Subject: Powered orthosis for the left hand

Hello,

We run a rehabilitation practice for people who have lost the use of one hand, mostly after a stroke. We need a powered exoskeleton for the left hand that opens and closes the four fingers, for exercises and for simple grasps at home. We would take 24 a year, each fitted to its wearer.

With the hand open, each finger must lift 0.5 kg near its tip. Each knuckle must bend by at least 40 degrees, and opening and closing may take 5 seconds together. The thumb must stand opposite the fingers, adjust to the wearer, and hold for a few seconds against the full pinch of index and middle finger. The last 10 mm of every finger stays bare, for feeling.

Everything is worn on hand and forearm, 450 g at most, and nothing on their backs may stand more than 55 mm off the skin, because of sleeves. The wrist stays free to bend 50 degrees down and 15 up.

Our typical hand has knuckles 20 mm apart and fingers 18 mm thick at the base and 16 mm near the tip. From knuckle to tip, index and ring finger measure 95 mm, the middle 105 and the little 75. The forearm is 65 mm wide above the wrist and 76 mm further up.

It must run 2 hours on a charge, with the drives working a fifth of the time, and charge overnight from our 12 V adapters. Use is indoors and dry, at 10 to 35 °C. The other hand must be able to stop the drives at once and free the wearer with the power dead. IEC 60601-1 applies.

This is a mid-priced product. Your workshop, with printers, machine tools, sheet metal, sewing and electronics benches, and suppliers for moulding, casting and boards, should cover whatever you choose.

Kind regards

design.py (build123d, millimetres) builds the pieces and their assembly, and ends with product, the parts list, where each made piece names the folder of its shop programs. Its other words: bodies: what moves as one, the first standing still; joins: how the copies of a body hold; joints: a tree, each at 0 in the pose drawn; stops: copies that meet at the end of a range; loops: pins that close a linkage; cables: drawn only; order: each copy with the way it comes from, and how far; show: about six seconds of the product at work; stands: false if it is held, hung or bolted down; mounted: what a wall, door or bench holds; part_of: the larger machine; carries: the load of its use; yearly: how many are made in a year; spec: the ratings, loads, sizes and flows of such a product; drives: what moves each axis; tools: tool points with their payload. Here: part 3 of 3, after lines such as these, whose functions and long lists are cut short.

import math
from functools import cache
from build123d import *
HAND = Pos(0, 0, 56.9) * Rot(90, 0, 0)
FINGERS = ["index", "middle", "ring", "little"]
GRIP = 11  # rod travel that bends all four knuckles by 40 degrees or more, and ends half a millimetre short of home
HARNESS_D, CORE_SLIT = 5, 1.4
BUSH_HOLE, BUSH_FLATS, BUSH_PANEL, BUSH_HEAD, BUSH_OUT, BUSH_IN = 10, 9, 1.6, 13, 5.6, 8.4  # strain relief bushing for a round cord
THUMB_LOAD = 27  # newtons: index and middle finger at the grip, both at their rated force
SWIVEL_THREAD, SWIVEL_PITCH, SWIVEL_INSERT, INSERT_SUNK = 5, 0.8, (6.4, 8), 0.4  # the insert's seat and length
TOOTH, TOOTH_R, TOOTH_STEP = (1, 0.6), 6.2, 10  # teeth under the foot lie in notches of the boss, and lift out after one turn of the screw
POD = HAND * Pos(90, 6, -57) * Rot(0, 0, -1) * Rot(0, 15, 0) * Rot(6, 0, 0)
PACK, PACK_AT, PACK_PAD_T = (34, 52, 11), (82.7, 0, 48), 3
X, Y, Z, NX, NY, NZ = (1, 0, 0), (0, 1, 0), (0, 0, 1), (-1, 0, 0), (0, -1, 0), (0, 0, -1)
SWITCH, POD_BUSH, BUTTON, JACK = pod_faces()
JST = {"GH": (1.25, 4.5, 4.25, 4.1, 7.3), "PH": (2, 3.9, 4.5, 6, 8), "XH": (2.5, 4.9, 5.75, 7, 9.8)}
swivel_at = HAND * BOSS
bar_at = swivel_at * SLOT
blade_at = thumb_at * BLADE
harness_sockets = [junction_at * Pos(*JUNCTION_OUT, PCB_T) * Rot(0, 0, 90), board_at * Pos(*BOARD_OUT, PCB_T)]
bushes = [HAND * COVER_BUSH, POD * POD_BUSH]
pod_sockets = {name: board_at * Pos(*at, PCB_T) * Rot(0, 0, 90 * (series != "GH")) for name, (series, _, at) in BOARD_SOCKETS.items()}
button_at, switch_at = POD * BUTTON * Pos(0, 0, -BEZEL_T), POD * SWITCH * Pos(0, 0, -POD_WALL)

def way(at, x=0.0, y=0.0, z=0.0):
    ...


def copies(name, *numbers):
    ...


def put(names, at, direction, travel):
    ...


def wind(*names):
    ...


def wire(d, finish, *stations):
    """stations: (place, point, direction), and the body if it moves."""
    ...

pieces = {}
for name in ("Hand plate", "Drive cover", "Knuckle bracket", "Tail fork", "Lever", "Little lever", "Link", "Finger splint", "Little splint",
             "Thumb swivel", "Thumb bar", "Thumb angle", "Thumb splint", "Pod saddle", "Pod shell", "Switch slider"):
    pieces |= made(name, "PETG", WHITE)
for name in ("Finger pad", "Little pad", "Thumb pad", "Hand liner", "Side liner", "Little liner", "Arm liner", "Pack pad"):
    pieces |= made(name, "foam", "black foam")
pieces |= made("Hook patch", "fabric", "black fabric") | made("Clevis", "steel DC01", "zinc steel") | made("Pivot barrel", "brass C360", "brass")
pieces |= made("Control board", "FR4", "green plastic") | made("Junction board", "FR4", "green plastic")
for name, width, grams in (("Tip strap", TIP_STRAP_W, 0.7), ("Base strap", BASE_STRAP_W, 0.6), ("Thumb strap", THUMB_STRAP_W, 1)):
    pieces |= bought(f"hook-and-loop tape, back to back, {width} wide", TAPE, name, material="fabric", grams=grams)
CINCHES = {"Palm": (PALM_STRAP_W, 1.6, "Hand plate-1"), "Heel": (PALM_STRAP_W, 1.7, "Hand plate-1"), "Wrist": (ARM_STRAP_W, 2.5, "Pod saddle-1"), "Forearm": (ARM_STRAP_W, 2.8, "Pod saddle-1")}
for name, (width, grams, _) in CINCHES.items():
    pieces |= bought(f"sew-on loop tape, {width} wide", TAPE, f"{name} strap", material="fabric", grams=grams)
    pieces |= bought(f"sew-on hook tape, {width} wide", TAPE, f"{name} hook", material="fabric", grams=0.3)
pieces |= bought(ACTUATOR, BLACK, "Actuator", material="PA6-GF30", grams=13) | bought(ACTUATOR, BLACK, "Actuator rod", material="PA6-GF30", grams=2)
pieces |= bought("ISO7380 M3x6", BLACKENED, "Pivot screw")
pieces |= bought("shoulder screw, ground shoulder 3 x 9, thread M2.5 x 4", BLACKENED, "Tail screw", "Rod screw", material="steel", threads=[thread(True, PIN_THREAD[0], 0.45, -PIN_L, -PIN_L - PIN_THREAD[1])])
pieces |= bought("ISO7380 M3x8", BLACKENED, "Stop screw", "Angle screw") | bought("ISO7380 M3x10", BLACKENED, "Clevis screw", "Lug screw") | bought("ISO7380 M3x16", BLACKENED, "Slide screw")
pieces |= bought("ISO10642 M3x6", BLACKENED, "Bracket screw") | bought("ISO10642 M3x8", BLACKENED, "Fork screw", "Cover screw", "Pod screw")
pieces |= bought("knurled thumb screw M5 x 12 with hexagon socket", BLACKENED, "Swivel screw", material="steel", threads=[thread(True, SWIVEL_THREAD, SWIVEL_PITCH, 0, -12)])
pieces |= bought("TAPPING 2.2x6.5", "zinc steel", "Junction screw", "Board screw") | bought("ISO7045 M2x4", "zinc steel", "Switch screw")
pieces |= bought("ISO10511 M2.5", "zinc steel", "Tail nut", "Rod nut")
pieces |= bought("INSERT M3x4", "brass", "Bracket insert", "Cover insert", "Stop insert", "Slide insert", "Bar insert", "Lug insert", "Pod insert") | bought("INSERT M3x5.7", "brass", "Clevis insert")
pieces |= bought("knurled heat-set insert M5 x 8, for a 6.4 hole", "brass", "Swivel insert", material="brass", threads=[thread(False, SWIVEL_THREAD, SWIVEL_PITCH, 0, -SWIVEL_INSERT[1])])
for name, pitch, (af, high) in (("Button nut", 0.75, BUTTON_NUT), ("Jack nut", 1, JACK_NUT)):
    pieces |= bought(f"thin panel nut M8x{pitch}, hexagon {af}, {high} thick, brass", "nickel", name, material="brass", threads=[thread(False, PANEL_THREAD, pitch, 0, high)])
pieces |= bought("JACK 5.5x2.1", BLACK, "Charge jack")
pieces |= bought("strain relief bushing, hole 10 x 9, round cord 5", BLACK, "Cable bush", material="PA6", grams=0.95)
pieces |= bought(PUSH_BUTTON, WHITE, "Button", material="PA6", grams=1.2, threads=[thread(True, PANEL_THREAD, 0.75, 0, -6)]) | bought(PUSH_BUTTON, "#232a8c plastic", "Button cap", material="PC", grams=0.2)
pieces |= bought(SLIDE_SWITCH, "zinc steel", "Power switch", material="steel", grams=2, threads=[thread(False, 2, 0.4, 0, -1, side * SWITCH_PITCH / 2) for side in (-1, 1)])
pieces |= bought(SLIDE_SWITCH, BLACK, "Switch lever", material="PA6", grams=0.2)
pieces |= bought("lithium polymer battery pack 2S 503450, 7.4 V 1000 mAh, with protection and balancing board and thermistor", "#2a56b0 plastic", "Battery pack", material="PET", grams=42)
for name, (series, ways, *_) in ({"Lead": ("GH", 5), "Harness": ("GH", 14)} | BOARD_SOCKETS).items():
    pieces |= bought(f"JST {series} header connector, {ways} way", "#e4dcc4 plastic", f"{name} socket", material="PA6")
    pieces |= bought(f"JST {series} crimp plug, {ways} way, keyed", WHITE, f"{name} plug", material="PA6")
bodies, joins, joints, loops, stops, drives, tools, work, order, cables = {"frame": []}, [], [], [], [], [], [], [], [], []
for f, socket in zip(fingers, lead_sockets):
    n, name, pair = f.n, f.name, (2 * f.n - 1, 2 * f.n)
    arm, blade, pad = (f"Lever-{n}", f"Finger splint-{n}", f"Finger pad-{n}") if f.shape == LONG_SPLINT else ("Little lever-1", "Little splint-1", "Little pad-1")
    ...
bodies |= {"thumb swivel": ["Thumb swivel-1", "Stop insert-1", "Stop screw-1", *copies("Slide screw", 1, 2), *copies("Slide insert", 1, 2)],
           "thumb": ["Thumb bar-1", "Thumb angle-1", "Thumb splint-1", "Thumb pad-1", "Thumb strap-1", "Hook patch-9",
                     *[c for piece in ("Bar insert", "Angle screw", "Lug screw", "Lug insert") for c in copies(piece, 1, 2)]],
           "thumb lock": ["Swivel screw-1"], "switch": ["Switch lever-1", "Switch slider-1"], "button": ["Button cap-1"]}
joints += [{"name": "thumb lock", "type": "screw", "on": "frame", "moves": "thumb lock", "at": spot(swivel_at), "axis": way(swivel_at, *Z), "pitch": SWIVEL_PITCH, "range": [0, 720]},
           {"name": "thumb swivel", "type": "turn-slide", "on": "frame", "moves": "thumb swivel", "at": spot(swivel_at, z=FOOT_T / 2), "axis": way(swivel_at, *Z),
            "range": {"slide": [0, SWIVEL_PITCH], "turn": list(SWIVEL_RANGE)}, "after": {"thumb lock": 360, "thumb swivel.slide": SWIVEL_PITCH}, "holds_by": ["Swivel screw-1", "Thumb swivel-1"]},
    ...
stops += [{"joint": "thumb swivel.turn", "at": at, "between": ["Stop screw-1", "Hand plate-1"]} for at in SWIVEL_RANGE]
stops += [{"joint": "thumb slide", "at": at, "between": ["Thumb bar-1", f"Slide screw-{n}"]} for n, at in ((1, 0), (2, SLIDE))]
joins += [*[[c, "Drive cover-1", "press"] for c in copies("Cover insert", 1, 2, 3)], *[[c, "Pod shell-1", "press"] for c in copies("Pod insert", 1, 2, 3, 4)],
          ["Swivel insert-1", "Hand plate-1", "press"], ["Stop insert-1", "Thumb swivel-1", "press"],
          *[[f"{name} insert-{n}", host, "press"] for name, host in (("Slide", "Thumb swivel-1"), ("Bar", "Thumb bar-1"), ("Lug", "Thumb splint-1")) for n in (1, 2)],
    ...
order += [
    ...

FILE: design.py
    put("Side liner-1", HAND, (0, -1, -1), 20), put("Little liner-1", HAND, (0, 1, -1), 20), put("Hand liner-1", HAND, NZ, 25),
    put("@thumb arm", swivel_at, Z, 20), put("Swivel screw-1", swivel_at, Z, 30), put("Slide screw-1", bar_at, NY, 18),
    put("@pod", POD, X, 40),
    *wind(*copies("Tip strap", 1, 2, 3, 4), *copies("Base strap", 1, 2, 3, 4), "Thumb strap-1"),
    *[{"put": [f"@{name} cinch"], "in_place": "threaded"} for name in CINCHES]]

# Rails: PACK 7.4 V 3 A from the two-cell pack, through the 3 A fuse and the power switch, which cuts everything; 6 V 3 A from the step-down
# converter for the motors (4 x 0.47 A), sinking to 5.1 V on a spent pack; 3.3 V 0.5 A from a regulator for the radio controller and the position strips.
# Each motor has one of the two bridges of a DRV8411, limited to 0.47 A, and a channel of the ADS1015, by which the controller ends a move at 50 N; each strip
# has an analogue input behind a divider, and reads 1 V at the open hand and 2.3 V with the rod home, so a move ends at GRIP, before the actuator's own end.
# Both run through the 14-core wrist harness (1 A a contact), the junction board and the actuator's lead.
# From currents and positions the controller sums the fingertips' forces, and ends every grasp at THUMB_LOAD.
# The blue button latches open and shuts the 6 V converter down, whatever the controller does; so does a break in its lead. A second push releases it.
# The jack takes a 12 V adapter. An LTC4079 charges the pack with 0.2 A to 8.4 V, between 0 and 40 C by the pack's thermistor, whether the switch is on or off.
GH_OUT, PH_OUT, XH_OUT = (JST[series][4] for series in ("GH", "PH", "XH"))
# The harness has 14 cores of AWG 28 and is jacketed between its bushings, where its 120 mm lie in one bow beside the wrist's axis.
# The bow keeps a radius of 19 or more from 60 degrees of flexion to 20 of extension, and with the hand bent 15 to either side.
# The bundles and the shell's leads are long enough to be unplugged with the cover or the shell lifted off.
bow = [(HAND, (73.5, -53.5, -39.5), (0.45, -0.1, -0.9)), (HAND, (91, -54, -63.5), (0.8, 0, -0.6)), (HAND, (119.5, -53, -66), (0.9, 0.15, 0.45))]
cables.append(wire(HARNESS_D, "black rubber", (bushes[0], (0, 0, -BUSH_IN), Z), (bushes[0], (0, 0, BUSH_OUT), Z), *bow, (bushes[1], (0, 0, BUSH_OUT), NZ), (bushes[1], (0, 0, -BUSH_IN), NZ)))
for side, colour in ((-1, "red"), (1, "black")):
    cables += [wire(1, f"{colour} plastic", (bushes[0], (0, 0.6 * side, -BUSH_IN), NZ), (HAND, (45.5 + 0.5 * side, -37, -4 - 0.4 * side), (0.2, 1, 0.4)), (HAND, (58 + 0.7 * side, -13, 6), Y), (HAND, (58 + 0.7 * side, 14, 6), Y),
                    (HAND, (58 + 0.7 * side, 19, 1), NZ), (HAND, (58 + 0.7 * side, 14, -4), NY), (harness_sockets[0], (4 * side + 5, -0.7 * side, GH_OUT + 7 - side), NX), (harness_sockets[0], (4 * side, 0, GH_OUT), NZ)),
               wire(1, f"{colour} plastic", (bushes[1], (0.6 * side, 0, -BUSH_IN), NZ), (POD, (49, 0.7 * side - 32.5, 44.5 - 0.4 * side), X), (POD, (60, side - 36, 54), (0, 0.5, 1)), (POD, (52, side - 29, 61), NX),
                    (POD, (37 - 4 * side, side - 24, 62), NX), (harness_sockets[1], (-4 * side, 0, GH_OUT), NZ))]
for k, colour in enumerate(("red", "white", "black")):
    cables.append(wire(1.2, f"{colour} plastic", (POD * Pos(*PACK_AT), (-PACK[0] / 2 + 3, 2 * k - 2, PACK[2]), Z), (POD * Pos(*PACK_AT), (-PACK[0] / 2 - 2.5, 2 * k - 2, PACK[2] + 5.5), NX),
                       (pod_sockets["Battery"], (2.5 * (k - 1), 0, XH_OUT), NZ)))
for side, colour in ((-1, "red"), (1, "black")):
    cables += [wire(1.2, "red plastic", (switch_at, (2 * side + 2, 0, -10.5), NZ), (POD, (58, 35.5 + side, 52 - side), NX), (POD, (32, 33 + side, 54), NX), (POD, (24 - side, 24, 62), (0, -1, 0.6)),
                    (POD, (32, 13 + side, 66), X), (POD, (51, 11 + 1.25 * side, 66), X), (pod_sockets["Switch"], (1.25 * side, 0, XH_OUT), NZ)),
               wire(1.2, f"{colour} plastic", (POD * JACK, (0, 2 * side, -13), NZ), (POD, (30, side, 68), NX), (POD, (23 - side, -6.5, 66), NY), (POD, (30, side - 12.5, 64), X), (POD, (51, side - 12.5, 64), X),
                    (pod_sockets["Charger"], (side, 0, PH_OUT), NZ)),
               wire(0.9, f"{colour} plastic", (button_at, (3, 1.2 * side, -8), X), (POD, (22, 29 + 0.6 * side, 53), X), (POD, (50, 28 + 0.6 * side, 55), X), (POD, (55 + 0.6 * side, 24, 57), (0, -1, 0.5)),
                    (POD, (50, 20 - 0.6 * side, 59), NX), (POD, (31, 23.5 - 0.6 * side, 60), NX), (pod_sockets["Button"], (0, -0.6 * side, GH_OUT), NZ))]

product = {
    "name": "Hand rehabilitation exoskeleton", "yearly": 24, "pieces": pieces, "bodies": bodies, "joins": joins, "joints": joints, "loops": loops, "stops": stops,
    "drives": drives, "tools": tools, "cables": cables, "order": order,
    "stands": False, "mounted": ["Hand plate-1", "Pod saddle-1"], "part_of": "the wearer's left hand and forearm",  # both are strapped on, and the wrist between them stays free
    "carries": [{"on": ["Thumb splint-1"], "newtons": THUMB_LOAD, "way": way(blade_at, *Z)}],
    "show": [{"move": {f"{name} drive": GRIP for name in FINGERS}, "seconds": 1.8}, {"move": {f"{name} drive": 0 for name in FINGERS}, "seconds": 1.8},
             {"move": {"thumb lock": 360, "thumb swivel.slide": SWIVEL_PITCH}, "seconds": 0.4}, {"move": {"thumb swivel.turn": TOOTH_STEP, "thumb slide": 8}, "seconds": 0.6},
             {"move": {"thumb lock": 0, "thumb swivel.slide": 0}, "seconds": 0.4}, {"move": {"index drive": GRIP, "middle drive": GRIP}, "seconds": 1.8}],
    "spec": {"grams": 400, "volts": 7.4, "watts": 14, "run_hours": 2, "work": work},
}
